A consumer toy brand wants a radio-controlled stunt tank for older children who find ordinary cars dull. It runs on mecanum wheels, so it also slides sideways and spins on the spot. Its turret shoots soaked gel beads, and its tail blows mist from plain water, with nothing hot to touch. The brand's existing 2.4 GHz handset drives, aims and fires.

Play is on indoor floors and dry paths, but wet hands fill it, so drips must not stop it. The brand carries the returns: a child who holds the turret still, or lifts the toy by it, must not break it.

The tank takes the brand's shared battery: 7.4 V, 1,500 mAh, 37 × 68 × 19 mm, with an XT30 connector, removed for charging. A contract toy moulder builds it. No mould may have more than two slides, and line workers screw, press and glue but do not adjust.

| Target | Limit |
|---|---|
| Volume | 100,000 a year |
| Factory cost, without handset | US$22 at most |
| Length × width × height, turret ahead, hatch shut, any elevation | 280 × 220 × 280 mm at most |
| Mass, dry | 1.4 kg at most |
| Speed on a level floor | 0.7 m/s at least |
| Ramp, nose first | 10° |
| Beads | 7 to 8 mm, 0.22 g, soft |
| Bead load | 80 at least |
| Rate of fire | 2 a second at least |
| Range | 5 m at least |
| Bead energy | 0.08 J at most |
| Turret swing | 80° each way, side to side within 6 s |
| Barrel elevation | −5° to +20° |
| Turret payload | 50 g |
| Mist water | 10 ml at least |
| Mixed play per charge | 0.5 h |

The designer's answer:

**What the floor asks of the wheels**

I start with the ramp. At the 1.4 kg limit, with 5% rolling drag, it takes 1.4 × 9.81 × (0.174 + 0.05) = 3.1 N. On a wheel of 42.5 mm radius that is 0.033 N m for each of four wheels. Mecanum wheels need four separate drives, so cost points to small brushed motors: 9,800 rpm and 3.9 mN m at stall.

Two gear stages of 3.6:1 would run at 3.4 m/s free and stall near 0.04 N m, barely above the ramp. Three stages, 10:36, 10:36 and 10:37, give 48:1. Free speed is then 204 rpm or 0.9 m/s, and stall torque is 3.9 × 48 × 0.7 = 0.13 N m. I expect about 1.1 kg, which needs 0.026 N m on the ramp against 0.029 rated.

Each wheel has ten rollers at 45°. Where two rollers share the floor the axle stands at 42.0 mm, and over one roller at 42.5, so the ripple is 0.5 mm. Eight rollers of this length would save parts but raise it to about 0.8. A year's build needs four million rollers, so they must come from multi-cavity moulds: a TPE sleeve moulded over a PP core, on a 2 mm steel pin. Two toothed ABS plates trap the pins when five screws close the wheel. The plates come in two hands, because the rollers must form an X seen from above.

A separate gearbox per wheel would take eight housing halves. I put two drives in one clamshell, and shape the half so that it closes on a copy of itself: one mould, four pieces. The 5 mm steel axle runs in moulded bores, as ball bearings would eat the cost aim. The wheel's centre overhangs the bearing by 18 mm. A 10 g landing on one wheel gives 108 N × 18 mm over a section modulus of 12.3 mm³, or 158 MPa, which cold-headed steel takes, as it yields at about 300.

**Hull**

The hull splits at 61 mm into a tub and a body, both 2 mm ABS, joined by six screws from below. The battery lies in a bay in the tub's floor, where its 90 g sit lowest, and the board stands on the bay's roof. The body uses both permitted slides, one for grille and headlamps, one for the tail.

**Shooting something soft**

Two flywheels would be the simplest launcher, but they must squeeze a soft bead that varies by 1 mm. I use a spring-driven air pump. A 16 mm piston with about 22 mm of stroke moves 4.4 cm³ of air. Its spring pushes with 7 N at rest and 11.2 N cocked. With 2 N of ring drag, the sector gear of 9 mm pitch radius needs 13.2 × 9 = 0.12 N m. A 280 motor through 46:1 gives 0.41 at stall. It turns the sector at 3.3 turns a second free, and about 2.8 under the root mean square load of 0.064 N m.

The same sector carries a cam that draws back the tappet and air nozzle, so one bead drops through a 9 mm throat. A silicone breech rubber seals the nozzle and holds the bead until the air comes. Vents in the barrel stop suction from braking the bead later.

Barrel and cylinder are cut from aluminium tube. A moulded barrel 84 mm long with half a degree of draft would change its bore by 1.5 mm. A cylinder 27.5 mm long would open by 0.24 mm a side, more than the 0.2 mm by which the piston's O-ring is squeezed.

Beads feed by gravity, so the hopper sits over the pump and sets the toy's height. Its funnel falls 26°, and still falls 4° with the barrel fully raised. It holds about 38 cm³, some 100 beads.

A single head shell lifted upward would need slides for both flanks, the back and the muzzle. I split the head down the middle, so each half draws sideways without any. The launcher has its own case inside, so it can be built and tried before the shells close.

**Aiming, and surviving hands**

The turret slides on the roof on a moulded ring. For 0.35 kg, friction 0.3 and a 24 mm radius, that drags 0.025 N m. A 30 rpm N20 gear motor through 12:54 is rated at 0.12 N m there and turns 40° a second. The gear drives through four spring beams that click over notches in a retainer; I expect slip at up to 0.15 N m, to be tested.

For pitch, a gear hidden in the 42 mm pivot disc could have at most 50 teeth, or 4.2:1. A toothed sector moulded on the head's belly has an 81-tooth pitch and gives 6.75:1, with the same motor lying in the cradle's tray. Head and payload, 0.25 kg, would need 0.15 N m even if their centre lay 60 mm ahead of the pivot; the drive is rated at 0.22. A spring-loaded dog clutch on the pinion starts to slip at about 0.27.

If a child lifts the toy by the turret, the retainer's flange carries the hull through the yaw gear. The cradle's floor is caught under two lugs of the neck.

**Water beside electronics**

A heated mist maker breaks the brief. A piezo mesh disc fed by a wick uses 1.5 W and stays cool. The tank is welded, and an O-ring seals its neck in the body. Wet beads can leak from the turret too, so the neck's hollow key stands 1.5 mm above the cradle's floor as a dam round the leads. Launcher, head, cradle and tub have drains; the board must also come varnished from its maker, with the sockets masked, which the model doesn't specify yet.

All seven motors stalled, with the mist on, draw 4 × 0.78 + 2 × 0.4 + 2.7 + 0.2 = 6.8 A. An 8 A fuse and the 10 A pack cover that. Resettable fuses guard the wheel and launcher motors. Four turret leads pass up the neck with slack for the half turn.

**Building and opening it**

Gear trains go into their cases and rollers into their wheels. The launcher case closes before its main spring enters from behind, so nobody shuts that case against it. Only the cradle closes against a spring, the pitch clutch's, with 12.8 N. The head closes round the launcher, the cradle round the head and neck, and the turret drops into the roof. The body's leads have loops, so it can be plugged in while held 80 mm above the tub. Wheels and battery come last. One captive screw opens the battery door.

**Check against the brief**

- Size: met, 253 × 194 × 246 mm with the barrel fully raised.
- Mass: met on an estimate of 1.1 kg; to be weighed.
- Speed: met by calculation, about 0.87 m/s after rolling drag.
- Ramp: to be tested. With water and payload, at 1.16 kg, it needs 0.027 N m per wheel, close under the 0.029 rated.
- Beads: load met at 0.22 g each, about 100, which last some 35 s of steady fire. If all are 8 mm, only some 82 fit, so these are to be counted. The drawn-back nozzle leaves 8.3 mm of the throat open, so steady feeding of 8 mm beads is to be tested.
- Rate: met by calculation, 2.8 a second.
- Range: to be tested.
- Energy: to be tested. At an estimated 22 m/s, ½ × 0.00022 × 22² = 0.053 J.
- Swing and elevation: met, 90° each way, side to side in 4.5 s free, and −8° to +22°.
- Payload: met by calculation, 0.15 N m needed in pitch against 0.22 rated.
- Water: met, about 12 ml.
- Run time: to be tested. Half an hour allows a mean of 3 A, close to all four wheel motors stalled.
- Drips, and holding or lifting the turret: to be tested.
- Slides: met, two at most.
- Line work: nothing is adjusted, but the tank must reach the line welded, and the electrical parts with their leads soldered on.
- Battery: met at its nominal size, 19 mm in 19.2 mm of height; the brand has yet to give its tolerance.
- Handset: not shown. The board has a 2.4 GHz radio, but must be matched to the brand's protocol and tried.
- Volume and cost: the processes suit 100,000 a year; the cost is not worked out, and must be summed against US$22 before release. The shared case half, plain bearings, brushed motors and lack of position sensors serve it.

Some weak spots stay open. The hopper's rear floor falls only 7°, so it refills the funnel only with the barrel near level; it must be made steeper, under a higher roof. The launcher motor works right at its rating in steady fire, so its heat must be measured over several full hoppers. The wheel gears are not sealed, and their cases need seals if drips stop them. The axles are not hardened, so wear in their bores is to be tested.

One hazard I don't accept: some sector teeth show when the barrel is high, and can nip a child's finger as they run back into the cradle. Before release they must be guarded from fingers at every elevation, and this need is missed. At full elevation the teeth stand some 14 mm over the cradle's deck, but with the barrel at −8° the nose comes within about 2 mm of it, so a fixed guard has no room. A guard that gives way to the nose, or a pitch drive whose teeth stay under the deck, has to be worked out; the model has neither yet.

design.py (build123d, millimetres) builds the pieces and their assembly, and ends with product, the parts list, where each made piece names the folder of its shop programs. Its other words: bodies: what moves as one, the first standing still; joins: how the copies of a body hold; joints: a tree, each at 0 in the pose drawn; couples: gears, screws, belts and cables; followers: pushed along until they touch; rolls: how it runs on the floor; springs: their two ends; cables: drawn only; order: each copy with the way it comes from, and how far; show: about six seconds of the product at work; along: threaded on before the wire is fixed; limbs: a latch, tab or flap that bends as part of its piece; yearly: how many are made in a year; spec: the ratings, loads, sizes and flows of such a product; drives: what moves each axis; tools: tool points with their payload. Part 1 of 4:

FILE: design.py
"""Radio-controlled mecanum stunt tank with a gel bead turret and a mist exhaust. x forward, y left, z up."""
import math
from functools import cache

from build123d import *


# ---- Moulding and screws
WALL, HEAD_WALL, CASE_WALL = 2.0, 1.8, 1.5
DRAFT, RIB_DRAFT, SHUT_DRAFT = 1.0, 0.6, 3.2  # the last is for edges along which steel shuts on steel
SMALL_SCREW, SMALL_PILOT, SMALL_CLEAR = 2.3, 1.8, 2.5
HULL_SCREW, HULL_PILOT, HULL_CLEAR = 2.6, 2.05, 2.8
PIN_D, PIN_SEAT, GEAR_BORE, ROLLER_BORE, PIN_GRIP = 2.0, 2.05, 2.15, 2.2, 1.92

# ---- Axes
AXLE_X, AXLE_Z, WHEEL_Y = 81, 42, 80
YAW_X, YAW_RANGE = -15.5, 90
PIVOT_X, PIVOT_Z = -23.5, 172
PITCH_RANGE = (-8, 22)

# ---- Wheel; its z is the axle and points outward
ROLLERS, ROLLER_CIRCLE, ROLLER_SLANT = 10, 35, 45
ROLLER_D, ROLLER_END_D, SLEEVE_L, GROOVES = 15, 11.5, 28.4, 10
CORE_L, CORE_END_D, CORE_MID_D, ROLLER_PIN_L, ROLLER_PLAY = 31.4, 9.6, 10, 36, 0.6
PLATE_FACE, PLATE_UNDER, WELL_R, DISH = 16.8, 13, 24, 8
PLATE_RIM = [(36.3, 6), (36.9, 12.5), (40.2, 15.8), (40.2, 20.2), (39.7, 25), (37.8, 29.5), (35.8, 33)]  # radius and angle over one tooth
VALLEY = [(27.3, 39, 0), (36.6, 20.5, 0), (36.3, 42, 0), (35.6, 32, 4.7)]  # radius, angle and depth of its apex, of the ends of both facets and of its crease
VALLEY_WALL, FACE_R = 2.8, 36.6
SPOKE_DISH = [(0, 7.5), (6, 7.5), (19, 11), (21.6, 11), (23.8, 13.1), (24.6, 13.3), (25, PLATE_FACE + 0.01)]  # radius and height of the outer plate's well
TRIM_R, TRIM_NOTCH_R, TRIM_W, TRIM_TOP, HUB_TOP = 20.6, 16.9, 1.3, 12.9, 9.7
WINDOW, WINDOW_Z = [(13.6, 3.4), (7.4, 1.7)], (3.6, 7.2)
BOLT_CIRCLE, BOLT_ANGLE, SPOKES, SPOKE_ANGLE, WHEEL_SCREW_CIRCLE = 31.3, 16, 5, 2, 18
HEX_AF, HEX_END, HUB_FLOOR = 6, 74, 3  # drive hexagon

# ---- Hull
SEAM_Z, FLOOR_Z, SIDE_Y, FORM_FOOT = 61, 27, 60, 42
SPINE = [(121.2, FORM_FOOT), (116.5, 89.7), (90, 96), (52, 99.5), (-62, 101.5), (-92, 99.4), (-116, 95.2), (-122.4, FORM_FOOT)]
SPINE_Y, SPINE_BLEND = 40.3, 3
FRONT_FENDER = {37: [(120, FORM_FOOT), (115, 86.5), (89, 93), (58, 96), (44, 90), (30, FORM_FOOT)],
                55: [(112.5, FORM_FOOT), (108.5, 81), (85, 89), (57, 92.5), (44, 84), (30, FORM_FOOT)],
                SIDE_Y: [(108, FORM_FOOT), (102, 80.5), (81, 87.3), (57, 90.5), (43.5, 81.5), (30, FORM_FOOT)]}
REAR_FENDER = {37: [(-122, FORM_FOOT), (-116, 92.5), (-92, 97.5), (-64, 99), (-46, 92), (-30, FORM_FOOT)],
               55: [(-115.5, FORM_FOOT), (-110.5, 85), (-88, 90), (-62, 91.5), (-44, 83.5), (-30, FORM_FOOT)],
               SIDE_Y: [(-111, FORM_FOOT), (-102, 80.5), (-83, 85.7), (-61, 88.7), (-43, 80.5), (-30, FORM_FOOT)]}
POD_SECTION = [(76.3, FORM_FOOT), (75.8, 65), (68, 75.3), (58, 82), (44, 94.5)]
POD_PLAN = [(58, 50), (42.3, 60), (37.5, 78)]
POD_RIB = [(75.9, 58), (75.6, 66.5), (69.5, 79), (57.5, 84), (54, 82), (54, 58)]
POD_RIBS, POD_RIB_PITCH, POD_RIB_W = 4, 17.5, 6
CABIN_TOP, CABIN_GROOVES = 115, (-31, -14.5, 2)
ROOF_BOSS_R, ROOF_BOSS_Z, ROOF_R, ROOF_Z = 41, 117, 25, 129.5
GRILLE_BARS, GRILLE_PITCH, COWL_SLATS, COWL_PITCH, LAMP_BEZEL = 5, 10, 13, 3, 1.2
PANES = [[(28.5, 21.5), (39.5, 21.5), (35.5, 33), (24.5, 33)], [(-54, 17), (-51, 33), (-58.3, 33), (-61.6, 17)]]
ROOF_DIMPLES = [(16.5, 33), (-46.5, 31)]
FILLER_X, FILLER_D, FILLER_BORE, FILLER_TOP = -91.5, 12.4, 9, 104.5
NOZZLE_Z, NOZZLE_D, NOZZLE_TIP = 63.5, 12, -128
TAIL_FIELD, TAIL_FIELD_Z, TAIL_BEVEL, TAIL_DEPTH = (65, 17), 81.6, 3.4, 2.4
PIP_AT, PIP_D, SADDLE_Z = (6.7, -1.6), 3, 60.8  # the pip stands to the right of the nozzle; a tongue of the tub closes the panel under both
TONGUE_W = 8.8  # of the tongues that close the tub's slots and bear on the axle cases' noses, at their foot
LAMP_X, LAMP_Z = 49.5, 96.2
TUB_PLAN = [(121.3, 35), (112, 56), (106.7, 60.2), (-102, 60.2), (-102.5, 62.5), (-107, 62.5), (-114.4, 58.4), (-118.6, 50), (-122.6, 39), (-124.3, 31)]
REAR_BUMPER_Z, GUARD_Y = 67.5, 30
SKID_Y, SKID_T, POD_VENTS, POD_VENT_PITCH = 29.5, 1.2, 5, 12.5
BULGES, BULGE_D, BULGE_H = [(sx * 68, sy * 33) for sx in (1, -1) for sy in (1, -1)], 20, 6
SPOUT_AT, SPOUT_D = (-105, -21, 31), 7
HULL_POSTS = [(x, s * y) for x, y in ((104, 33), (-19, 53), (-107, 33)) for s in (1, -1)]
BAY_X, BAY_Y, BAY_TOP, DOOR_T, DOOR_RIB, DOOR_SLIDE = 22.5, 34.7, 48.6, 1.6, 0.8, 3.2
DOOR_SCREW_Y, DOOR_SCREW_L, DOOR_WAIST, INSERT_Z, INSERT_L = -39.5, 12, (1.9, 7.5), 34, 4  # captive M2.5 screw in a brass insert
DRAIN_D = 3  # the tub drains through its bulges and the spout
PACK, PACK_X = (37, 68, 19), -3.4  # two 18650 cells side by side
CONNECTOR, CONNECTOR_AT = (5.2, 20, 10.2), (19.4, 12, 34.3)  # an XT30 pair, just behind the door
BOARD, BOARD_R, BOARD_Z, BOARD_T = (84, 72), 3, 58, 1.6
BOARD_HOLES = [(sx * 19, sy * 31) for sx in (1, -1) for sy in (1, -1)]
SPEAKER_AT, SWITCH_AT, BAY_HOLE = (0, 49.5), (0, -53), (12.6, 21.6, -26, -16.5)  # the hole passes a JST VH plug

# ---- Axle module; its origin is the middle of the axle, x points away from the motors
MODULE, PINION_TEETH, WHEEL_TEETH, OUTPUT_TEETH, SHIFT = 0.5, 10, 36, 37, 0.4
TIP_SHIFT = 0.3  # the tips of the small pinions are shortened to a land of a third of the module
STAGE, LAST_STAGE = MODULE * (PINION_TEETH + WHEEL_TEETH) / 2, MODULE * (PINION_TEETH + OUTPUT_TEETH) / 2
GEAR_X = (-LAST_STAGE - STAGE, -LAST_STAGE)
MOTOR_X = GEAR_X[0] - STAGE
GEAR_FACE, PINION_FACE, PINION_L, GEAR_STEP, COLLAR = 3, 5, 4, 4, 0.4
MOTOR_D, MOTOR_L, MOTOR_SHAFT_L, MOTOR_TABS = 21, 25, 10, 7.8
MOTOR_Y, GEAR_Y, OUTPUT_Y, GEAR_PIN_Y = 33.3, (40, 44), 47.6, 35.2
AXLE_D, AXLE_TAIL_D, AXLE_START, AXLE_STEP = 5, 4, 35.5, 47.5  # its thinner tail passes the second gear
NOSE_Y, CASE_Y, CASE_DEPTH = 62, 56.8, 12.5
CASE_MOUNTS = [(x, s * y) for x, y in ((4, 26), (-51, 20)) for s in (1, -1)]
CASE_SCREW, CASE_FLANGE = (-14, 26), 2

# ---- Neck and turret drives
TURRET_MODULE, TURRET_PINION, YAW_TEETH, PITCH_TEETH, TURRET_SHIFT = 0.8, 12, 54, 81, 0.3
YAW_CENTRES, PITCH_CENTRES = (TURRET_MODULE * (TURRET_PINION + z) / 2 for z in (YAW_TEETH, PITCH_TEETH))
SPIGOT_D, SPIGOT_END, NECK_TOP, NECK_SCREW_R = 30, 119.6, 134.9, 10.5
NECK_KEY, KEY_DECK, KEY_HOLE, LUG_Y, LUG_T = (14.4, 24), 3.6, 11, (7, 16), 3  # the key's deck stands over the tray's floor, and keeps water out of the hull
YAW_GEAR_Z, YAW_MOTOR_Z, BRACKET_EAR = 115.5, 109.5, 15
YAW_STOP_R, YAW_STOP_SPAN = (17, 22.4), 20
CLUTCH_RAMP, DOG_RAMP = 30, 45  # of the yaw clutch's notches and the pitch clutch's dogs; both are greased
BEAMS, BEAM_T, BEAM_Y, BUMP_ANGLE, NOTCHES, NOTCH_DEPTH = 4, 1.1, (-7, 3.5), 6, 12, 0.5  # yaw clutch
DOGS, DOG_H, DOG_R, CLUTCH_Z, CLUTCH_SPRING_L = 4, 0.6, (1.9, 3.8), (1, 3.5, 9), 9  # pitch clutch; along the shaft lie hub, pinion and spring
PITCH_MESH = -50.6  # direction of the pinion from the pivot
PITCH_MOTOR = (PITCH_CENTRES * math.cos(math.radians(PITCH_MESH)), PITCH_CENTRES * math.sin(math.radians(PITCH_MESH)))
PITCH_MOTOR_Y, PITCH_FACE = 1.5, 5.6

# ---- Cradle and head; their origin is the pivot, side views are (x, z), facets are (x, half width, z)
TRAY_FOOT, TRAY_RIM, TRAY_FRONT, CHEEK_IN, CHEEK_OUT = -37, -21.5, 38, 38, 43
TRAY_BACK = [(-34, -18.5), (-22, TRAY_FOOT)]
CHEEK = [(-29.4, -23), (-32.5, -18.5), (-32.5, -9.5), (-22.5, 3), (-23, 31), (-5, 28.5), (3, 19), (16.5, 0), (16.5, -23)]
CHEEK_BOLTS = [(-12.2, 22), (-23.2, -14.4)]
CRADLE_SCREWS = [(33.4, -29.1, 0), (-14.5, -31.6, 0)]  # x, z and the y at which the two bosses meet; only the right half has their wells
RAMP, DECK_X, DECK_T, DECK_SLOT = [(-27, -28), (-15.5, -23.4)], 18, 1.5, (26.4, 8.2, 0.8)  # a ramp behind the head's belly and a deck before it close the tray
STUD, STUD_H, STUD_PITCH, STUD_ROWS = (4.6, 0.9), 0.3, 7.5, ((-9.5, -27.3), (-7.5, -29.5), (-5.5, -31.7))
DISC_R, BELLY_R = 21, 27
TRUNNION_D, STOP_R, STOP_D, STOP_ANGLES, STOP_SPAN = 7, 14, 4, (35, 215), 36
BORE_Z, SHROUD_Z = 19.5, 15.3
HEAD_SCREWS = [(-29.8, 46.8, 12), (-39, 7.5, 16.7), (22, 46, 0), (27, -1, 16.7), (111.5, 9.3, 0), (68, 10.2, 0)]
SHOULDER_Z, WAIST_Z, SHOULDER_Y, WAIST_Y, CAP_STEP = 52, 13.3, 28.3, 36.3, 1.7  # the rear cap stands back from the flanks by its step
REAR_CAP = [(-41, 50.2), (-60.5, 13.8), (-54, -2.7)]  # top, waist and foot of its back
WINDOW_PAD, PAD_Y = [(-11, 48.2), (12.4, 48.2), (26.8, 20), (21, 9), (-11, 9)], (32.6, 37.5)  # its face leans less than the flank
SIDE_PANEL, PANEL_Y = [(-47.3, 10.3), (-26, 10.3), (-29.5, -1), (-43.8, -1)], 34.2
ROOF_TOP, LID_Y, LID_HINGE, LID_OPEN = 58.5, 19.5, (2.5, 59.1), 148
LID_REAR, LID_HOLE_X, LID_HOLE_D = -29.6, -25.9, 5.4  # from the hinge
LID_PIN_D, LATCH_BEND, LATCH_DEPTH, LATCH_W, BARB_W, HATCH_X = 3, 6, 10.8, 13, 3.4, (-18, 5.6)
CAP_X, MUZZLE_X, BARREL_D, BARREL_BORE, BARREL_X = 116.5, 131.5, 10, 7.6, (44.5, 128.5)
PORT_D, PORTS = 3, (22.5, 27.5)  # vents in the barrel, so that no suction brakes the bead once the piston has landed
HOPPER_Z, HOPPER_KNEE, HOPPER_VEE, HOPPER_WALL = 26.8, 19, 8, 1.4
HOPPER_FALL = (PITCH_RANGE[1] + 4, 7)  # of the funnel, which still falls to the throat at full elevation, and of the floor behind it
LEAD_HOLE, BELLY_DRAIN = (-2.6, 7, -20.4, -11.4), (-15, -10)  # the hole passes a JST VH plug, and the drain stays behind the neck's key at every pitch

# ---- Launcher
RACK_MODULE, SECTOR_TEETH, SECTOR_KEPT, SECTOR_REST = 1, 18, 5, 245
LAST_MODULE, LAST_TEETH, LAST_FACE, IDLER_TEETH = 0.6, 32, 5, 40  # the stage that cocks the spring has coarser teeth
RACK_FACE, IDLER_PINION_L = 4.2, 4.9  # the rack passes the sector's wheel, and the pinion the sector's teeth, by more than their end play
SECTOR_STOP_Y, IDLER_STOP_Y = 2.6, -3.1  # tips of the ribs that stop these two gears on the left
SECTOR_AT, TRAIN_ANGLES = (-24, 4), (0, -45, 0)
TRAIN_CENTRES = (LAST_MODULE * (PINION_TEETH + LAST_TEETH) / 2, MODULE * (PINION_TEETH + IDLER_TEETH) / 2, STAGE)
CAM_R, CAM_W, CAM_LEAD, CAM_DWELL = 6.4, 2.4, 155, 36  # the throat stands open for 70 ms, and shuts 25 degrees before the shot
LAUNCHER_LEFT, LAUNCHER_RIGHT, LAUNCHER_MOTOR_Y = 16.5, 19.7, -5.2
LAUNCHER = [(-50.6, 2), (-50.6, 26.5), (-48.6, 30), (-42, 30), (-39.5, 37), (-32.5, 37), (-30, 30), (16, 30), (19, 28), (40.5, 28), (41, 7), (33.5, -4.5), (23.3, -11), (18.1, -16.7), (-9, -16.7), (-25, -9), (-40.5, -9), (-43.5, 0)]
LAUNCHER_SCREWS = [(-36, 32.6), (-37.3, -4.3), (35.5, 8.5)]
SCREW_WEBS = [[(-41, 31.4), (-31, 31.4), (-31, 37), (-41, 37)], [(-36, -4.3), (-35.6, -9), (-41, -9), (-43, -3.3), (-37.3, -3)], [(34.6, 8.5), (36.5, 11.5), (41, 11.5), (41, 3), (37.5, 3), (34.8, 5)]]  # they tie the screws' bosses into the case's corners
CYLINDER_D, CYLINDER_BORE, CYLINDER_X, HEAD_FLANGE = 18, 16, (-16, 11.5), 1
PISTON_X, PISTON_STROKE, SPRING_SEAT, PISTON_FLOOR = (-23.5, 10), 22.4, -47.5, 7.5
CYLINDER_LEAD, LEAD_ANGLE = 1.2, 20  # lead-in for the piston's ring
THROAT_X, THROAT_D, BREECH_X, BREECH_D, BREECH_BORE, TAPPET_STROKE = 32.6, 9, 26.5, 11.8, 8.2, 9.5
BREECH_COLLAR_X, BREECH_COLLAR_D = 41, 13  # it bears on the case's front wall, so that the nozzle can't draw the breech back
FORK_X, NOZZLE_OD, NOSE_D, NOZZLE_BORE, NOZZLE_REACH = (22.2, 26.4), 8, 7.4, 6.2, 5.6
AIR_TUBE_D, AIR_TUBE_END, AIR_BORE, TUBE_RING_X = 5.9, 25.9, 2.9, 24.2
RUBBER_X, RUBBER_D, WIPER_D, LIP_D = 37.6, 9.4, 7.1, 6.8  # for soft beads of 7 to 8
FINGER_Y, FINGER_Z, FINGER_TIP, FINGER_T = (1, 3), 32, 34, 2  # it passes over the waiting bead, and breaks any arch over the throat
GUIDE_BOSS, GUIDE_LUGS, GUIDE_TAIL = 8.4, (5, 12), 5  # bayonet of the spring guide
RETURN_SPRING = (-14.5, 8.5, 12.6, 10.5)  # from x, to x, y, z
RATCHET_TEETH, RATCHET_Y, LAUNCHER_PIN_Y, LAUNCHER_PINS = 6, -14.9, -19.4, (32, 14)
PAWL_OFFSET, PAWL_Y, PAWL_LIFT = (7.5, 6.5), -16.55, 12
GATE_POCKET = 0.7  # keeps the gate's vestige on the ratchet off the case

# ---- Mist unit
TANK_X, TANK_Y, TANK_Z, TANK_EAR_Y = (-108.5, -84.5), 16, (59, 82), 20.5
MIST_SEAT_X, MIST_SCREW_Y, MIST_FLANGE, TANK_NECK_TOP, TANK_SKIRT = -114, 12.5, 1.4, 102.5, 2.6
MIST_LAMP_AT = (MIST_SEAT_X - MIST_FLANGE - 1.5, 0, NOZZLE_Z - NOZZLE_D / 2 - 5.2)  # it shines up into the nozzle
GLAND_D, GLAND_Z = 11.1, (94.6, 96.7)  # for an 8.5 x 1.5 O-ring between the tank's neck and the body

MID_LOW = (Align.CENTER, Align.CENTER, Align.MIN)
MID_HIGH = (Align.CENTER, Align.CENTER, Align.MAX)
UP, DOWN, LEFT, RIGHT, AHEAD, BACK = (0, 0, 1), (0, 0, -1), (0, 1, 0), (0, -1, 0), (1, 0, 0), (-1, 0, 0)


# ======== Features that many pieces share
def polar(radius, angle, about=(0, 0)):
    return about[0] + radius * math.cos(math.radians(angle)), about[1] + radius * math.sin(math.radians(angle))


def level(z):
    """Plan view (x, y), built upward."""
    return Plane.XY.offset(z)


def ceiling(z):
    """Plan view (x, -y), built downward."""
    return Plane((0, 0, z), x_dir=AHEAD, z_dir=DOWN)


def side(y):
    """Side view (x, z), built toward the right."""
    return Plane((0, y, 0), x_dir=AHEAD, z_dir=RIGHT)


def front(x):
    """Front view (y, z), built forward."""
    return Plane.YZ.offset(x)


def rear(x):
    """Rear view (-y, z), built backward."""
    return Plane((x, 0, 0), x_dir=RIGHT, z_dir=BACK)


def corners(u0, u1, v0, v1):
    return [(u0, v0), (u1, v0), (u1, v1), (u0, v1)]


def both(half):
    """A plan from its left half."""
    return half + [(x, -y) for x, y in half[::-1]]


def across(half):
    """A front view from one half."""
    return half + [(-y, z) for y, z in half[::-1]]


def pair(*shapes):
    return [*shapes, *(shape.mirror(Plane.XZ) for shape in shapes)]


def inset(points, by):
    ring = [Vector(p) for p in points]
    hand = math.copysign(1, sum(a.cross(b).Z for a, b in zip(ring, ring[1:] + ring[:1])))
    inward = [Vector(a.Y - b.Y, b.X - a.X).normalized() * hand for a, b in zip(ring, ring[1:] + ring[:1])]
    return [p + (inward[k - 1] + inward[k]) * (by / (1 + inward[k - 1].dot(inward[k]))) for k, p in enumerate(ring)]


def outline(plane, points, wall=0.0, arcs=()):
    """A closed sketch through points, moved in by wall; the points listed in arcs are the middles of arcs."""
    ring, edges = inset(points, wall), []
    for k, (point, after) in enumerate(zip(ring, ring[1:] + ring[:1])):
        if k in arcs:
            edges.append(Edge.make_three_point_arc(ring[k - 1], point, after))
        elif (k + 1) % len(ring) not in arcs:
            edges.append(Edge.make_line(point, after))
    with BuildSketch(plane) as sketch:
        make_face(edges)
    return sketch.sketch


def drawn(plane, sketch, depth, angle):
    """A sketch extruded from its plane, narrowing by the draft angle."""
    with BuildPart() as feature:
        extrude(sketch, amount=depth, dir=plane.z_dir)
        if angle:
            draft(feature.faces().filter_by(lambda face: abs(face.normal_at().dot(plane.z_dir)) < 0.01), plane, angle)
    return feature.part


def prism(plane, points, depth, angle=0.0, wall=0.0, arcs=()):
    return drawn(plane, outline(plane, points, wall, arcs), depth, angle)


def slot(plane, a, b, width, depth, angle=0.0):
    with BuildSketch(plane) as sketch:
        SlotCenterPoint((Vector(a) + Vector(b)) / 2, b, width)
    return drawn(plane, sketch.sketch, depth, angle)


def curved_slot(plane, radius, start, end, width, depth, angle=0.0):
    with BuildSketch(plane) as sketch:
        SlotArc(Edge.make_circle(radius, start_angle=start, end_angle=end), width)
    return drawn(plane, sketch.sketch, depth, angle)


def faceted(plane, points, depth, facets, wall=0.0, angle=DRAFT, arcs=()):
    """A drafted prism, trimmed by facets through three corners each; with wall, the room inside it."""
    with BuildPart() as feature:
        add(prism(plane, points, depth - wall, angle, wall, arcs))
        for a, b, c in facets:
            normal = (Vector(b) - Vector(a)).cross(Vector(c) - Vector(a))
            split(bisect_by=Plane(a, z_dir=normal * math.copysign(1, normal.dot(plane.z_dir))).offset(-wall), keep=Keep.BOTTOM)
    return feature.part


def eased(tray, rim, radius):
    """A tray or its room, with all edges rounded but those of its rim, at height rim."""
    return tray.fillet(radius, [edge for edge in tray.edges() if abs(edge.center().Z - rim) > 0.01])


def spanned(points):
    """The faceted block that points span."""
    with BuildPart() as feature:
        ConvexPolyhedron([tuple(point) for point in points])
    return feature.part


def mirrored(facets):
    return facets + [[(x, -y, z) for x, y, z in facet] for facet in facets]


def half_form(profile, width, facets, wall=0.0, angle=DRAFT):
    """The right half of a faceted block."""
    return faceted(side(0), profile, width, [[(x, -w, z) for x, w, z in facet] for facet in facets], wall, angle)


def peg(at, toward, d, length, angle=0.0):
    """A round boss or core pin, d across at its start and narrowing by the draft angle."""
    plane = Plane(at, z_dir=toward)
    return Solid.make_cone(d / 2, d / 2 - length * math.tan(math.radians(angle)), length, plane) if angle else Solid.make_cylinder(d / 2, length, plane)


def pilot(at, toward, d, depth):
    """The cored hole for a thread-forming screw, d across where the screw grips."""
    return peg(at, toward, d + 0.08, depth, RIB_DRAFT)


def block(x0, x1, y0, y1, z0, z1):
    return Solid.make_box(x1 - x0, y1 - y0, z1 - z0, Plane((x0, y0, z0)))


def turned(points, plane=Plane.XY, arcs=()):
    """A profile of (radius, height) revolved about the plane's normal."""
    with BuildPart() as feature:
        revolve(outline(Plane.XZ, points, arcs=arcs), Axis.Z)
    return feature.part.moved(plane.location)


def teeth(z, module, count, shift=0.0, kept=None):
    """Involute teeth at 20 degrees, the first on +x; kept lists the teeth of a sector."""
    pitch, press, backlash = module * count / 2, math.radians(20), 0.1 * module
    base, tip, root = pitch * math.cos(press), pitch + module * (1 + min(shift, TIP_SHIFT)), pitch - module * (1.25 - shift)
    roll = lambda r: math.tan(math.acos(base / r)) - math.acos(base / r)
    half = lambda r: math.degrees((module * (math.pi / 2 + 2 * shift * math.tan(press)) - backlash) / (2 * pitch) + roll(pitch) - roll(max(r, base)))
    low = base if base > root + 0.05 else root
    radii = [root] * (low > root) + [low, low + 0.4 * (tip - low), tip]
    points, arcs = [], []
    for k in kept or range(count):
        flanks = [(r, -half(r)) for r in radii] + [(r, half(r)) for r in radii[::-1]]
        arcs += [len(points) + len(radii) - 2, len(points) + len(radii) + 1]
        points += [polar(r, 360 * k / count + a) for r, a in flanks]
    if kept:
        arcs.append(len(points))
        points.append(polar(root, 180 + 180 * (kept[0] + kept[-1]) / count))
    return outline(level(z), points, arcs=arcs)


def meshed(angle, count, other, toward):
    """The angle of a gear of other teeth that lies in direction toward from a gear of count teeth at angle."""
    return toward + 180 + 180 / other - (angle - toward) * count / other


def screw_tube(x, z, meet, reach=40):
    """The boss of a right half through which a cross screw goes, up to the left half's boss at y = meet."""
    return peg((x, meet, z), RIGHT, 7, meet + reach, -RIB_DRAFT)


def screw_well(x, z, meet, reach=45):
    return peg((x, meet - 3, z), RIGHT, 4.8, meet + reach, -RIB_DRAFT)


def screw_way(x, z, meet):
    return [peg((x, meet + 0.01, z), RIGHT, 4.6, 1.21), peg((x, meet, z), RIGHT, SMALL_CLEAR, 3.5)]


def screw_post(x, z, meet, reach=40):
    """The left half's boss; its tip centres in the tube."""
    return peg((x, meet - 1.2, z), LEFT, 4.4, reach - meet, -RIB_DRAFT)


def screw_pilot(x, z, meet, depth):
    return pilot((x, meet - 1.3, z), LEFT, SMALL_PILOT, depth)


# ======== Body
@cache
def spine(wall):
    """Bonnet and rear deck."""
    with BuildPart() as form:
        extrude(outline(side(45), SPINE, wall, arcs=(2, 5)), amount=90, dir=RIGHT)
        add(prism(level(FORM_FOOT - 5), corners(-140, 140, -SPINE_Y, SPINE_Y), 75, 3, wall), mode=Mode.INTERSECT)
        fillet(form.edges().filter_by(lambda edge: edge.center().Z > SEAM_Z and not (abs(edge.center().Y) < 1 and abs(edge.center().X) < 100)), SPINE_BLEND - wall)
    return form.part


@cache
def fender(ahead, wall):
    """Both fenders of one axle; their flanks lean in by the draft."""
    rows = list((FRONT_FENDER if ahead else REAR_FENDER).items())
    stations = [(y - wall * k / 2, points) for k, (y, points) in enumerate(rows)]
    lean = math.tan(math.radians(DRAFT))
    planes = [(Plane((0, s * (y + SEAM_Z * lean), 0), x_dir=AHEAD, z_dir=(0, -1, -s * lean)), points) for s in (-1, 1) for y, points in stations[::s]]
    with BuildPart() as form:
        loft([outline(plane, points, wall, arcs=(2,)) for plane, points in planes], ruled=True)
    return form.part


@cache
def pods(wall):
    with BuildPart() as form:
        extrude(outline(front(-65), across(POD_SECTION), wall, arcs=(2, 7)), amount=130, dir=AHEAD)
        add(prism(level(FORM_FOOT), both(POD_PLAN + [(-x, y) for x, y in POD_PLAN[::-1]]), 60, DRAFT, wall), mode=Mode.INTERSECT)
    return form.part


@cache
def pod_ribs(wall):
    with BuildPart() as rib:
        extrude(outline(front(-5), POD_RIB, wall, arcs=(2,)), amount=10, dir=AHEAD)
        add(prism(level(53), corners(-POD_RIB_W / 2 - 0.4, POD_RIB_W / 2 + 0.4, 40, 80), 35, DRAFT, wall), mode=Mode.INTERSECT)
    return pair(*[rib.part.moved(Pos((k - (POD_RIBS - 1) / 2) * POD_RIB_PITCH, 0, 0)) for k in range(POD_RIBS)])


@cache
def cabin(wall):
    ends = [[(25, 0, 116.5), (25, 10, 116.5), (48, 0, 100)], [(-52, 0, 115.5), (-52, 10, 115.5), (-67, 0, 101)]]
    flanks = [[(0, 45.3, 94), (10, 45.3, 94), (0, 42, 110)], [(0, 42, 110), (10, 42, 110), (0, 36, 115)],
              [(24, 45.3, 94), (19, 42, 110), (40, 35, 96)], [(40, 35, 96), (22, 35, 114.5), (26, 19, 116)],
              [(-49, 45.3, 94), (-44, 42, 110), (-63, 36, 97)], [(-63, 36, 97), (-49, 35, 114.5), (-52.5, 14, 115.5)]]
    screens = faceted(level(84), corners(-88, 74, -15.3, 15.3), CABIN_TOP - 84, ends, wall)  # flat between the pillars
    return faceted(level(84), corners(-88, 74, -50, 50), CABIN_TOP - 84, ends + mirrored(flanks), wall) + screens


def roof_boss(wall):
    profile = across([(ROOF_BOSS_R + 0.3, 104), (ROOF_BOSS_R, ROOF_BOSS_Z), (ROOF_R, ROOF_Z)])
    return turned([(0, 104 + wall), *inset(profile, wall)[:3], (0, ROOF_Z - wall)], Plane((YAW_X, 0, 0)))


@cache
def body_form(wall):
    """The body's outside; with wall, the room under it."""
    cowl_block = prism(level(86), corners(49.5, 65.5, 30.5, 45.5), 15.5 - wall, 5, wall)
    if not wall:
        cowl_block = cowl_block.fillet(1.2, cowl_block.edges().filter_by(lambda edge: edge.center().Z > 87))
    deck_strip = faceted(level(90), corners(-109, -66, 14.5, 28.5), 14.5, [[(-107, 0, 98.5), (-107, 9, 98.5), (-75, 0, 104.5)]], wall, 3)
    with BuildPart() as form:
        add(cabin(wall))
        if not wall:
            add([prism(level(94.6), corners(x - 2.5, x + 2.5, -50, 50), 25, -DRAFT) - cabin(1) for x in CABIN_GROOVES], mode=Mode.SUBTRACT)
        add([spine(wall), fender(True, wall), fender(False, wall), pods(wall)])
        add([roof_boss(wall), *pod_ribs(wall), *pair(cowl_block, deck_strip)])
        add(tail_backing(wall) if wall else tail_field(), mode=Mode.SUBTRACT)
    return form.part


def below_seam():
    """All that lies under the body's rim; the tail panel reaches down behind the rear bumper."""
    return block(-150, 150, -100, 100, 0, SEAM_Z) - prism(rear(-114), across([(31, 49), (31.5, SEAM_Z + 1)]), 12)


def nozzle_slot():
    """The slot in the tail panel that passes the nozzle and its pip; it fits over both."""
    r, pip, at = NOZZLE_D / 2 + 0.15, PIP_D / 2 + 0.15, (PIP_AT[0], NOZZLE_Z + PIP_AT[1])
    points = [(-r - 0.2, 46), (at[0] + pip + 0.2, 46), *(polar(pip, a, at) for a in (0, 50, 108)), (0, NOZZLE_Z + r), (-r, NOZZLE_Z)]
    return prism(rear(-116), points, 9, arcs=(3, 5))


def yaw_stop(middle, about=(0, 0)):
    """The plan of a stop block under the neck's skirt."""
    return [polar(r, middle + s * YAW_STOP_SPAN / 2, about) for s in (-1, 1) for r in YAW_STOP_R[::-s]]


def tail_x(z, depth=0.0):
    """Where the leaning tail panel lies at height z, or what lies depth behind it."""
    (x1, z1), (x0, z0) = SPINE[-2:]
    return x0 + (x1 - x0) * (z - z0) / (z1 - z0) + depth


def tail_field():
    """The sunk, bevelled field in the tail panel."""
    top, foot = (Vector(x, 0, z) for x, z in SPINE[-2:])
    panel = Plane((tail_x(TAIL_FIELD_Z), 0, TAIL_FIELD_Z), x_dir=RIGHT, z_dir=(top - foot).cross(Vector(LEFT)))
    rim = corners(-TAIL_FIELD[0] / 2, TAIL_FIELD[0] / 2, -TAIL_FIELD[1] / 2, TAIL_FIELD[1] / 2)
    with BuildPart() as field:
        loft([outline(panel.offset(-s * TAIL_DEPTH), rim, s * TAIL_BEVEL) for s in (-0.2, 1)])
    return field.part


def tail_backing(wall):
    """The wall behind the field; it runs on up to the deck, so that the core draws."""
    depth, y = TAIL_DEPTH + wall - 0.45, TAIL_FIELD[0] / 2 - TAIL_BEVEL + 1
    low, high = (TAIL_FIELD_Z + s * (TAIL_FIELD[1] / 2 - TAIL_BEVEL + 0.5) for s in (-1, 1))
    x0, x1 = tail_x(low, depth), tail_x(high, depth)
    half = [(x0 - 4, y + 5, low - 5.8), (x0, y, low), (x1, y + 0.2, high), (x1 + 0.3, y + 0.5, 99), (x0 - 4, y + 7, 99)]
    return spanned([(x, s * w, z) for x, w, z in half for s in (1, -1)])


def axle_slot(x, grow, foot):
    """The side view of the tongue over an axle, grown to the slot that it closes."""
    lean = math.tan(math.radians(SHUT_DRAFT))
    return [(x + s * (TONGUE_W / 2 + grow + (z - AXLE_Z) * lean), z) for s in (-1, 1) for z in (foot, SEAM_Z + 1)[::s]]


@cache
def make_body():
    front_lamp = [(45.5, 64.9), (53.6, 66.2), (53.6, 76), (44, 81), (44, 68)]
    rear_lamp = [(42, 72), (53.6, 72.3), (53.6, 82.5), (42, 86.5)]
    with BuildPart() as body:
        add(body_form(0))
        # grille field, bonnet vent, rear deck, window panes, lamp bezels and roof dimples, sunk
        add([prism(front(112), corners(-27, 27, 63.5, 87), 12, -DRAFT) - spine(0.7),
             prism(level(88), both([(99, 16.5), (70, 20)]), 15, -DRAFT) - spine(0.6)], mode=Mode.SUBTRACT)
        add(prism(level(90), corners(-106, -76.5, -14.5, 14.5), 15, -3) - spine(0.7), mode=Mode.SUBTRACT)
        bezels = [prism(front(100), front_lamp, 22, -DRAFT, -LAMP_BEZEL) - fender(True, 0.5), prism(rear(-102), rear_lamp, 22, -DRAFT, -LAMP_BEZEL) - fender(False, 0.5)]
        panes = [prism(level(z), points, 16, -DRAFT) - cabin(0.7) for z, points in zip((100, 101.7), PANES)]
        add(pair(*bezels, *panes, *[peg((x, y, CABIN_TOP - 0.8), UP, 3, 2, -15) for x, y in ROOF_DIMPLES]), mode=Mode.SUBTRACT)
        bars = [prism(front(116.2), corners(y - 2.2, y + 2.2, 66, 85), 3.7, 5) for y in ((k - (GRILLE_BARS - 1) / 2) * GRILLE_PITCH for k in range(GRILLE_BARS))]
        louvres = [prism(level(88), corners(x, x + 3, 1, 18 - (x - 72) / 8), 15, DRAFT) & spine(-0.6) for x in (72, 77.3, 82.6, 87.9, 93.2)]
        gaps = [prism(level(90), corners(57, 65.8, y - 0.65, y + 0.65), 14, -DRAFT) for y in ((k - COWL_SLATS / 2) * COWL_PITCH for k in range(COWL_SLATS + 1))]
        cowl = (prism(level(90), both([(68, 22.5), (55, 23.5)]), 14, 3) & spine(-1.4)) - (Compound(gaps) - spine(-0.6))
        lamps = [prism(front(100), front_lamp, 22, DRAFT) & fender(True, -0.7), prism(rear(-102), rear_lamp, 22, DRAFT) & fender(False, -0.7)]
        pads = [prism(level(82), [(105, 45), (96.5, 55.5), (70, 51.5)], 16, 3) & fender(True, -1.5), prism(level(82), [(-102, 42), (-96.5, 55.5), (-68, 50)], 20, 3) & fender(False, -1.5)]
        pillars = [prism(level(97), corners(22, 54, 14, 19.5), 21, 2) & prism(side(25), [(54, 97.7), (25.5, 118.2), (20, 118), (20, 97.7)], 50),
                   prism(level(99), corners(-71, -50, 9.5, 15.5), 18, 2) & prism(side(25), [(-70, 100), (-52.8, 116.6), (-48, 116.6), (-48, 100)], 50)]
        sill = prism(level(100), corners(-69.3, -65, -12.5, 12.5), 3.3, 5)
        treads = [prism(level(97), corners(x, x + 4.5, 16.5, 26.5), 10, DRAFT) & prism(side(30), [(-107, 96), (-107, 99.2), (-75, 105.2), (-70, 105.2), (-70, 96)], 60) for x in (-103, -94.5, -86, -77.5)]
        add([*bars, cowl, sill, *pair(*louvres, *lamps, *pads, *pillars, *treads), peg((FILLER_X, 0, 97), UP, FILLER_D + 0.2, FILLER_TOP - 97, DRAFT)])
        add(body_form(WALL), mode=Mode.SUBTRACT)
        add(below_seam(), mode=Mode.SUBTRACT)
        # screw posts, yaw bearing, bosses for motor bracket and tank, the filler's gland, lamp seat, tongues over the axles, yaw stops
        posts = [peg((x, y, SEAM_Z), UP, 5, 40, -RIB_DRAFT) & (spine(1) if abs(y) < SPINE_Y else pods(1)) for x, y in HULL_POSTS]
        bearing = turned([(SPIGOT_D / 2 + 1.6, SPIGOT_END + 0.2), (SPIGOT_D / 2 + 1.8, ROOF_Z - 1), (0, ROOF_Z - 1), (0, SPIGOT_END + 0.2)], Plane((YAW_X, 0, 0)))
        hangers = pair(peg((YAW_X + YAW_CENTRES, BRACKET_EAR, YAW_MOTOR_Z + 1.5), UP, 4.6, 18, -RIB_DRAFT) & roof_boss(1), peg((FILLER_X, TANK_EAR_Y, TANK_Z[1] + 1.5), UP, 4.6, 16.5, -RIB_DRAFT))
        tongue = prism(ceiling(SEAM_Z + 1), corners(-8, 8, -SIDE_Y + 0.1, -SIDE_Y + WALL - 0.1), SEAM_Z - AXLE_Z, RIB_DRAFT) & prism(side(70), axle_slot(0, -0.1, AXLE_Z + TONGUE_W / 2), 20)
        gland = peg((FILLER_X, 0, GLAND_Z[0] - 1.2), UP, GLAND_D + 3.2, 6, -RIB_DRAFT) & spine(1)
        stops = pair(prism(level(ROOF_Z - 0.5), yaw_stop(YAW_RANGE - YAW_STOP_SPAN, (YAW_X, 0)), 3, DRAFT))
        gusset = prism(level(TANK_Z[1] + 1.7), corners(FILLER_X - 10, FILLER_X + 10, TANK_EAR_Y - 0.55, TANK_EAR_Y + 0.55), 20, -RIB_DRAFT)
        hangers += pair(gusset & prism(side(30), [(FILLER_X - 11, 80), (FILLER_X + 11, 80), (FILLER_X + 11, 102.4), (FILLER_X - 11, 98.3)], 20))
        add([*posts, bearing, *hangers, *pair(*(tongue.moved(Pos(s * AXLE_X, 0, 0)) for s in (1, -1))), *stops, peg((LAMP_X, 0, LAMP_Z + 1), UP, 6, 1.8), gland])
        pilots = [pilot((x, y, SEAM_Z), UP, HULL_PILOT, 21 if abs(y) < SPINE_Y else 12) for x, y in HULL_POSTS]
        pilots += pair(pilot((YAW_X + YAW_CENTRES, BRACKET_EAR, YAW_MOTOR_Z + 1.5), UP, SMALL_PILOT, 11.5), pilot((FILLER_X, TANK_EAR_Y, TANK_Z[1] + 1.5), UP, SMALL_PILOT, 14))
        bores = [turned([(0, SPIGOT_END - 1), (SPIGOT_D / 2 + 0.3, SPIGOT_END - 1), (SPIGOT_D / 2 + 0.15, ROOF_Z - 0.5), (SPIGOT_D / 2 + 0.8, ROOF_Z + 0.15), (0, ROOF_Z + 0.15)], Plane((YAW_X, 0, 0))),
                 peg((FILLER_X, 0, GLAND_Z[1]), DOWN, GLAND_D - 0.02, 4, -RIB_DRAFT), peg((FILLER_X, 0, GLAND_Z[0] - 0.1), DOWN, GLAND_D, 1.2, -20),
                 peg((FILLER_X, 0, 95), UP, FILLER_BORE + 0.2, 10, RIB_DRAFT), peg((LAMP_X, 0, 93), UP, 3.1, 10)]
        add([*pilots, *bores, nozzle_slot()], mode=Mode.SUBTRACT)
    return body.part


# ======== Tub
@cache
def tub_hull(wall):
    facets = [[(121, 0, 47), (121, 9, 47), (101, 0, FLOOR_Z)], [(-124, 0, 45), (-124, 9, 45), (-98, 0, FLOOR_Z)]]
    facets += mirrored([[(121, 35, 47), (109, 60, 47), (101, 35, FLOOR_Z)], [(-123, 35, 46), (-112, 62, 48), (-98, 35, FLOOR_Z)]])
    return faceted(ceiling(REAR_BUMPER_Z + 3), both(TUB_PLAN), REAR_BUMPER_Z + 3 - FLOOR_Z, facets, wall, RIB_DRAFT, arcs=(6, 13))


@cache
def tub_pods(wall):
    facets = mirrored([[(0, 75.5, 43), (9, 75.5, 43), (0, 61, FLOOR_Z)]])
    facets += mirrored([[(s * 42, 60, SEAM_Z), (s * 37.7, 76, SEAM_Z), (s * 36.2, 60, 43)] for s in (1, -1)])
    return faceted(ceiling(SEAM_Z + 3), corners(-48, 48, -76, 76), SEAM_Z + 3 - FLOOR_Z, facets, wall)


def tub_rim():
    """All that lies over the tub's rim: the rear bumper stands higher at its corners and is notched under the nozzle."""
    notch = prism(rear(-117), across([(10, 51), (17, 56.5), (30.5, 56.5), (31.4, REAR_BUMPER_Z + 5)]), 12)
    level_rim = prism(side(90), [(-104.5, SEAM_Z), (140, SEAM_Z), (140, 100), (-140, 100), (-140, REAR_BUMPER_Z), (-104.8, REAR_BUMPER_Z)], 180)
    axle_slots = [prism(side(70), [*axle_slot(x, 0.1, AXLE_Z)[:2], (x, AXLE_Z - TONGUE_W / 2 - 0.1), *axle_slot(x, 0.1, AXLE_Z)[2:]], 140, arcs=(2,)) for x in (AXLE_X, -AXLE_X)]
    return [notch, level_rim, *axle_slots]


def tub_pockets():
    """What is open from below: battery bay, door rebate, the way of the door's screw, and screw wells."""
    bay = prism(level(FLOOR_Z - 1), corners(-BAY_X, BAY_X, -BAY_Y, BAY_Y), BAY_TOP - FLOOR_Z + 1, DRAFT)
    rebate = block(-BAY_X - 1, BAY_X + 1, DOOR_SCREW_Y - 7, BAY_Y + 1, FLOOR_Z - 1, FLOOR_Z + DOOR_T)
    partition = prism(ceiling(BAY_TOP + 1), corners(PACK_X + PACK[0] / 2 + 0.1, PACK_X + PACK[0] / 2 + 1.5, -24, 6), 12, RIB_DRAFT)
    screw_way = slot(level(FLOOR_Z), (0, DOOR_SCREW_Y), (0, DOOR_SCREW_Y - DOOR_SLIDE), 5, INSERT_Z - FLOOR_Z, RIB_DRAFT)
    insert_seat = peg((0, DOOR_SCREW_Y, INSERT_Z - 1), UP, 3.42, INSERT_L + 2.6)
    return [bay - partition, rebate, screw_way, insert_seat, *[peg((x, y, SEAM_Z - 2), DOWN, 5.4, 34, -RIB_DRAFT) for x, y in HULL_POSTS]]


def tub_drains():
    return [peg((x, y, FLOOR_Z - BULGE_H - 1), UP, DRAIN_D, WALL + 2) for x, y in BULGES] + [peg(SPOUT_AT, UP, DRAIN_D + 0.8, 8, SHUT_DRAFT)]


def tab_windows():
    return [prism(level(FLOOR_Z + 1), corners(x - 3.3, x + 3.3, BAY_Y - 0.3, BAY_Y + 4), 25, -SHUT_DRAFT) for x in (-9, 9)]


def bulges(wall):
    """The four round bulges under the floor; with wall, the room in them."""
    r, foot, blend = BULGE_D / 2 - wall, FLOOR_Z - BULGE_H + wall, 3.5 - wall
    profile = [(0, foot), (r - 0.3 - blend, foot), polar(blend, -45, (r - 0.3 - blend, foot + blend)), (r - 0.28, foot + blend), (r, FLOOR_Z + 1 + wall), (0, FLOOR_Z + 1 + wall)]
    return [turned(profile, Plane((x, y, 0)), arcs=(2,)) for x, y in BULGES]


def nozzle_saddle():
    """The tongue that fills the slot under the nozzle, flush with the tail panel."""
    left, right, sill = NOZZLE_D / 2 + 0.15, PIP_AT[0] + PIP_D / 2 + 0.15, 50.8
    with BuildPart() as tongue:
        add(prism(side(10), [(-123, 42), (-119, 42), (-119.2, SADDLE_Z), (tail_x(SADDLE_Z), SADDLE_Z), (tail_x(sill), sill), (-123, sill)], 20))
        add(prism(level(42), corners(-126, -116, -right - 0.1, left + 0.1), 20, RIB_DRAFT) & tub_hull(1), mode=Mode.INTERSECT)
        add([peg((-116, 0, NOZZLE_Z), BACK, NOZZLE_D + 0.2, 9), peg((-116, -PIP_AT[0], NOZZLE_Z + PIP_AT[1]), BACK, PIP_D + 0.2, 9)], mode=Mode.SUBTRACT)
    return tongue.part


@cache
def make_tub():
    floor_top = FLOOR_Z + WALL
    with BuildPart() as tub:
        add([tub_hull(0), tub_pods(0), *pair(prism(ceiling(58), corners(-125.6, -123, 9, 27.5), 11, DRAFT))])  # with two pads on the rear bumper
        skid = prism(ceiling(46), corners(96, 119.5, -SKID_Y, SKID_Y), 46 - FLOOR_Z, DRAFT) & tub_hull(-SKID_T)
        add([skid, *bulges(0), peg(SPOUT_AT, UP, SPOUT_D, 5, -3)])
        chin = [both([(116.5, 6.5), (109, 7.5)]), *([(116.5, s * 11), (116.5, s * 17), (106, s * 25), (106, s * 12.5)] for s in (1, -1))]
        slots = slot(level(FLOOR_Z), (107.3, 40.5), (102.7, 50), 4, 14, DRAFT) - tub_hull(0.8)
        vents = [slot(level(FLOOR_Z), (x + 3, 66), (x, 71), 4.6, 18, DRAFT) - tub_pods(0.8) for x in ((k - (POD_VENTS - 1) / 2) * POD_VENT_PITCH - 3 for k in range(POD_VENTS))]
        add([*[prism(level(FLOOR_Z), points, 22, DRAFT) - tub_hull(-0.3) for points in chin], *pair(slots, *vents)], mode=Mode.SUBTRACT)
        add([eased(tub_hull(WALL), REAR_BUMPER_Z + 3, WALL / 2), eased(tub_pods(WALL), SEAM_Z + 3, WALL / 2), *bulges(WALL)], mode=Mode.SUBTRACT)
        add(tub_rim(), mode=Mode.SUBTRACT)
        guard = prism(ceiling(SEAM_Z + 2), corners(119.7, 125, GUARD_Y - 2.2, GUARD_Y + 2.2), 16, DRAFT) & prism(side(40), [(119.7, 47), (126, 47), (126, SEAM_Z), (125, SEAM_Z), (122.5, 63), (119.7, 63)], 80)
        # bay, posts, seats, and two ribs that take a knock on the nozzle off the tank
        bay = prism(level(floor_top - 0.5), corners(-BAY_X - WALL, BAY_X + WALL, -BAY_Y - WALL, BAY_Y + WALL), BAY_TOP - FLOOR_Z + 0.5, DRAFT)
        frame = block(-BAY_X - 2.5, BAY_X + 2.5, DOOR_SCREW_Y - 9, BAY_Y + 2.5, floor_top - 0.5, FLOOR_Z + DOOR_T + 1.4)
        posts = [peg((x, y, SEAM_Z), DOWN, 8.2, 34, -RIB_DRAFT) & tub_hull(1) for x, y in HULL_POSTS]
        mounts = [(s * (AXLE_X + x), y) for x, y in CASE_MOUNTS for s in (1, -1)]
        bosses = [peg((x, y, floor_top - 0.5), UP, 5.6, AXLE_Z - CASE_FLANGE - floor_top + 0.5, RIB_DRAFT) for x, y in mounts]
        bosses += [peg((x, y, BAY_TOP + 1), UP, 5, BOARD_Z - BAY_TOP - 1, RIB_DRAFT) for x, y in BOARD_HOLES]
        bosses += [slot(level(floor_top), (0, DOOR_SCREW_Y - DOOR_SLIDE), (0, 1 - BAY_Y), 8, INSERT_Z + 1.5 - floor_top, RIB_DRAFT),
                   slot(level(INSERT_Z), (0, DOOR_SCREW_Y), (0, 1 - BAY_Y), 7.2, INSERT_L + 3, RIB_DRAFT), peg((*SPEAKER_AT, floor_top - 0.5), UP, 22.6, 3.5)]
        x, y = SWITCH_AT
        holder = prism(level(floor_top - 0.5), corners(x - 7.8, x + 7.8, y - 4.9, y + 4.9), 7, RIB_DRAFT)
        x, z = TANK_X[0] + TANK_SKIRT + 0.25, TANK_Z[0] - 0.5
        tank_stop = prism(ceiling(z), corners(x, x + 14, 8.4, 9.6), 31, -RIB_DRAFT) & prism(side(0), [(x - 1, 20), (x + 16, 20), (x + 12, z - 16), (x + 4, z), (x + 0.6, z), (x - 1, z - 1.6)], 20) & tub_hull(1)
        add([*pair(guard, tank_stop), bay, frame, *posts, *bosses, holder, nozzle_saddle()])
        add(tub_pockets(), mode=Mode.SUBTRACT)
        holes = [peg((x, y, SEAM_Z - 3), UP, HULL_CLEAR, 4) for x, y in HULL_POSTS] + [pilot((x, y, AXLE_Z - CASE_FLANGE), DOWN, HULL_PILOT, 11) for x, y in mounts]
        holes += [pilot((x, y, BOARD_Z), DOWN, SMALL_PILOT, 7.8) for x, y in BOARD_HOLES] + tub_drains()
        speaker = [peg((*SPEAKER_AT, floor_top + 1), UP, 20.1, 3), peg((*SPEAKER_AT, floor_top), UP, 16.8, 2)]
        speaker += [peg((*polar(r, a, SPEAKER_AT), FLOOR_Z - 1), UP, 3, 4) for r, a in [(0, 0)] + [(5.5, 60 * k) for k in range(6)]]
        x, y = SWITCH_AT
        switch = [block(x - 6.4, x + 6.4, y - 3.5, y + 3.5, floor_top, 45), block(x - 4.5, x + 4.5, y - 2, y + 2, FLOOR_Z - 1, floor_top + 1)]
        add([*holes, *speaker, *switch, *tab_windows(), block(*BAY_HOLE, BAY_TOP - 1, BAY_TOP + 3)], mode=Mode.SUBTRACT)
    return tub.part


def make_battery_door():
    """Its two tabs slide over the tub's floor, one captive screw holds it, and the pack lies on its ribs."""
    with BuildPart() as door:
        with BuildSketch():
            with Locations((0, (BAY_Y + 0.8 + DOOR_SCREW_Y - 3.5) / 2)):
                RectangleRounded(2 * BAY_X + 1.6, BAY_Y + 4.3 - DOOR_SCREW_Y, 1)
            with Locations((0, DOOR_SCREW_Y)):
                Circle(HULL_CLEAR / 2, mode=Mode.SUBTRACT)
        extrude(amount=DOOR_T)
        with Locations((-9, 0, 0), (9, 0, 0)):
            add(prism(front(-3), [(BAY_Y - 3, 1.1), (BAY_Y + 3.6, 1.1), (BAY_Y + 3.6, 2), (BAY_Y + 3.2, DOOR_T + DOOR_RIB), (BAY_Y - 3, DOOR_T + DOOR_RIB)], 6))
            add(block(-0.6, 0.6, 5 - BAY_Y, BAY_Y - 2, 1, DOOR_T + DOOR_RIB))
    return door.part

# ======== Mist unit
def make_tank():
    """Its rear wall carries the seat of the mist disc and two bosses for the nozzle; the skirt under it stands against two ribs of the tub."""
    (x0, x1), (z0, z1) = TANK_X, TANK_Z
    with BuildPart() as tank:
        add(prism(ceiling(z1), corners(x0, x1, -TANK_Y, TANK_Y), z1 - z0, DRAFT))
        add(prism(ceiling(z0 + 1), corners(x0 + 0.38, x0 + TANK_SKIRT, -12, 12), 6.6, RIB_DRAFT))
        add([peg((x0 + 1, 0, NOZZLE_Z), BACK, 19.6, x0 + 1 - MIST_SEAT_X, DRAFT), slot(rear(x0 + 1), (-MIST_SCREW_Y, NOZZLE_Z), (MIST_SCREW_Y, NOZZLE_Z), 4.6, x0 + 1 - MIST_SEAT_X, DRAFT)])
        add(tank_room(), mode=Mode.SUBTRACT)
        add([peg((MIST_SEAT_X - 0.01, 0, NOZZLE_Z), AHEAD, 17, 2.61), peg((MIST_SEAT_X, 0, NOZZLE_Z), AHEAD, 13.4, 5.2), peg((MIST_SEAT_X, 0, NOZZLE_Z), AHEAD, 5, 9),
             block(MIST_SEAT_X - 1, MIST_SEAT_X + 1.1, -1.2, 1.2, NOZZLE_Z + 8, NOZZLE_Z + 11),
             *pair(peg((MIST_SEAT_X - 1, MIST_SCREW_Y, NOZZLE_Z), AHEAD, SMALL_PILOT, 6.3))], mode=Mode.SUBTRACT)
    return tank.part


def tank_room():
    return eased(prism(ceiling(TANK_Z[1]), corners(*TANK_X, -TANK_Y, TANK_Y), TANK_Z[1] - TANK_Z[0] - CASE_WALL, DRAFT, CASE_WALL), TANK_Z[1], CASE_WALL / 2)


def make_tank_lid():
    """Welded on the tank; its neck rises into the filler collar, and a shoulder keeps the O-ring in its gland."""
    z = TANK_Z[1]
    with BuildPart() as lid:
        with BuildSketch(level(z)):
            with Locations((sum(TANK_X) / 2, 0)):
                Rectangle(TANK_X[1] - TANK_X[0], 2 * TANK_Y)
            with Locations((FILLER_X, 0)):
                SlotCenterToCenter(2 * TANK_EAR_Y, 7, rotation=90)
        extrude(amount=1.5)
        rim = corners(*TANK_X, -TANK_Y, TANK_Y)
        lip = prism(ceiling(z), rim, 1.5, 0, CASE_WALL + 0.08)
        add(lip.fillet(CASE_WALL / 2, lip.edges().filter_by(Axis.Z)) - prism(ceiling(z), rim, 1.5, 0, CASE_WALL + 1.2))
        add([peg((FILLER_X, 0, z + 1), UP, FILLER_BORE - 0.1, TANK_NECK_TOP - z - 1, RIB_DRAFT), peg((FILLER_X, 0, GLAND_Z[0]), DOWN, GLAND_D - 0.4, GLAND_Z[0] - z - 1, -RIB_DRAFT)])
        add([peg((FILLER_X, 0, z - 0.01), UP, 6.6, 22, RIB_DRAFT), *pair(peg((FILLER_X, TANK_EAR_Y, z - 1), UP, SMALL_CLEAR, 4))], mode=Mode.SUBTRACT)
    return lid.part


def make_tail_nozzle():
    """Built along z from the face that presses the mist disc's ring; x is the car's right, y is up."""
    length, lamp_rim = MIST_SEAT_X - NOZZLE_TIP, MIST_LAMP_AT[2] + 1 - NOZZLE_Z
    with BuildPart() as nozzle:
        with BuildSketch():
            Circle(9.6)
            SlotCenterToCenter(2 * MIST_SCREW_Y, 5.6)
            Polygon(*corners(-3, 3, lamp_rim, 0), align=None)
            with Locations((MIST_SCREW_Y, 0), (-MIST_SCREW_Y, 0)):
                Circle(SMALL_CLEAR / 2, mode=Mode.SUBTRACT)
        extrude(amount=MIST_FLANGE)
        add([prism(level(1), corners(x, x + 1.2, lamp_rim, -5), 3.3) for x in (-2.73, 1.53)])  # the lamp's cradle
        add(turned([(0, 1), (NOZZLE_D / 2, 1), (NOZZLE_D / 2 - 0.15, 9.6), (5.3, 10), (5.2, length), (0, length)]))
        with PolarLocations(0, 12):
            add(peg((5.2, 0, 9), UP, 1.3, length - 9, RIB_DRAFT))
        add(peg((*PIP_AT, 1), UP, PIP_D, 9.5, DRAFT))
        with BuildSketch(level(-0.01)) as mouth:
            RectangleRounded(7.6, 7, 2.4, rotation=45)
        add(drawn(level(-0.01), mouth.sketch, length + 1, DRAFT), mode=Mode.SUBTRACT)
    return nozzle.part


# ======== Wheels
def roller_place(hand, k):
    return Rot(0, 0, hand * 360 * k / ROLLERS) * Pos(ROLLER_CIRCLE, 0, 0) * Rot(-hand * ROLLER_SLANT, 0, 0)


def roller_seat():
    """The room in a plate for one roller's end, and the slot that grips its pin; the slot flares toward the other plate."""
    face, end, r = (CORE_L + ROLLER_PLAY) / 2, ROLLER_PIN_L / 2 + 0.1, PIN_SEAT / 2
    flat = lambda along, up: polar(math.hypot(along, up), ROLLER_SLANT + math.degrees(math.atan2(up, along)))
    room = turned([(0, 9), (7.3, 9), (6.3, SLEEVE_L / 2), (5.4, face), (0, face)]).moved(roller_place(1, 0))
    seat = prism(front(ROLLER_CIRCLE - 2), [flat(face - 2, r), flat(end, r), flat(end, -r), (flat(end, -r)[0], 6), (flat(face - 2, r)[0], 6)], 4)
    throat, half = flat(face, -r)[1], PIN_GRIP / 2
    width = across([(half, 16), (half, throat), (half + 0.5, throat - 1.2), (half + 0.5, 5)])
    return room + (seat & prism(side(16), [(ROLLER_CIRCLE + x, z) for x, z in width], 9))


def valley(drop=0.0):
    """The notch between two teeth: a wide facet across the roller's end, and a narrow one that rises to the next tooth."""
    apex, *ends = (Vector(*polar(r, a), PLATE_FACE + 0.02 - depth - drop) for r, a, depth in VALLEY)
    return spanned([apex, *(apex + (end - apex) * 2.3 for end in ends)])


@cache
def plate_ring():
    """The toothed ring round a solid drum, alike in both plates."""
    pitch, reach, foot = 360 / ROLLERS, (CORE_L + ROLLER_PLAY) / math.sqrt(2), 7
    rim = prism(level(foot), [polar(r, a + pitch * k) for k in range(ROLLERS) for r, a in PLATE_RIM], PLATE_FACE - foot, 1.5)
    lug = prism(ceiling(PLATE_UNDER + 0.5), [(31.6, -8), (31.6, -15.2), (36, -15.6), (37.6, -13), (37.7, -10.9), (35.3, -8)], 4.2, 3)
    lug &= prism(front(30), [(reach - 16, 16), (reach - 8, 8), (20, 8), (20, 16)], 15)
    with BuildPart() as ring:
        add(turned([(0, PLATE_UNDER), (41, PLATE_UNDER), (41, PLATE_UNDER + 0.4), (FACE_R, PLATE_FACE), (0, PLATE_FACE)]))
        with PolarLocations(0, ROLLERS):
            add(valley(VALLEY_WALL) & block(0, 60, 0, 60, 0, PLATE_UNDER + 0.2))
        add(rim, mode=Mode.INTERSECT)
        root = (WELL_R + 3.1, PLATE_UNDER - 0.95)  # centre of the round between drum and ring
        add(turned([(0, 0), (WELL_R + 1.7, 0), *(polar(1, a, root) for a in (180, 135, 90)), (0, root[1] + 1)], arcs=(3,)))
        with PolarLocations(0, ROLLERS):
            add(lug)
            add(valley(), mode=Mode.SUBTRACT)
            add(roller_seat(), mode=Mode.SUBTRACT)
        with BuildSketch(level(PLATE_FACE - 0.5)):  # imitation bolt heads
            with PolarLocations(BOLT_CIRCLE, ROLLERS, start_angle=BOLT_ANGLE):
                RegularPolygon(2.9, 6)
                RegularPolygon(2, 6, mode=Mode.SUBTRACT)
        extrude(amount=1, mode=Mode.SUBTRACT)
    return ring.part


def spoke_well(drop=0.0):
    return turned([(r, z - drop) for r, z in SPOKE_DISH] + [(0, PLATE_FACE + 0.01 - drop)])


def spoke_funnel(drop=0.0):
    """The slopes that fall from the trim ring and two spokes to a window."""
    top = [(*polar(r, s * a), 11.3 - drop) for r, a in ((19.1, 0), (19.1, 16), (15.2, 22), (6.4, 21)) for s in (1, -1)]
    return spanned(top + [(x, y, WINDOW_Z[1] - drop) for x, y in both(WINDOW)])


def spoke_window(wall=0.0):
    top = WINDOW_Z[1] + 1.5 * wall
    return prism(ceiling(top), both(WINDOW), top - WINDOW_Z[0], 2, -wall)


def wheel_screws(hand=1):
    return [polar(WHEEL_SCREW_CIRCLE, hand * (SPOKE_ANGLE + 360 * k / SPOKES)) for k in range(SPOKES)]
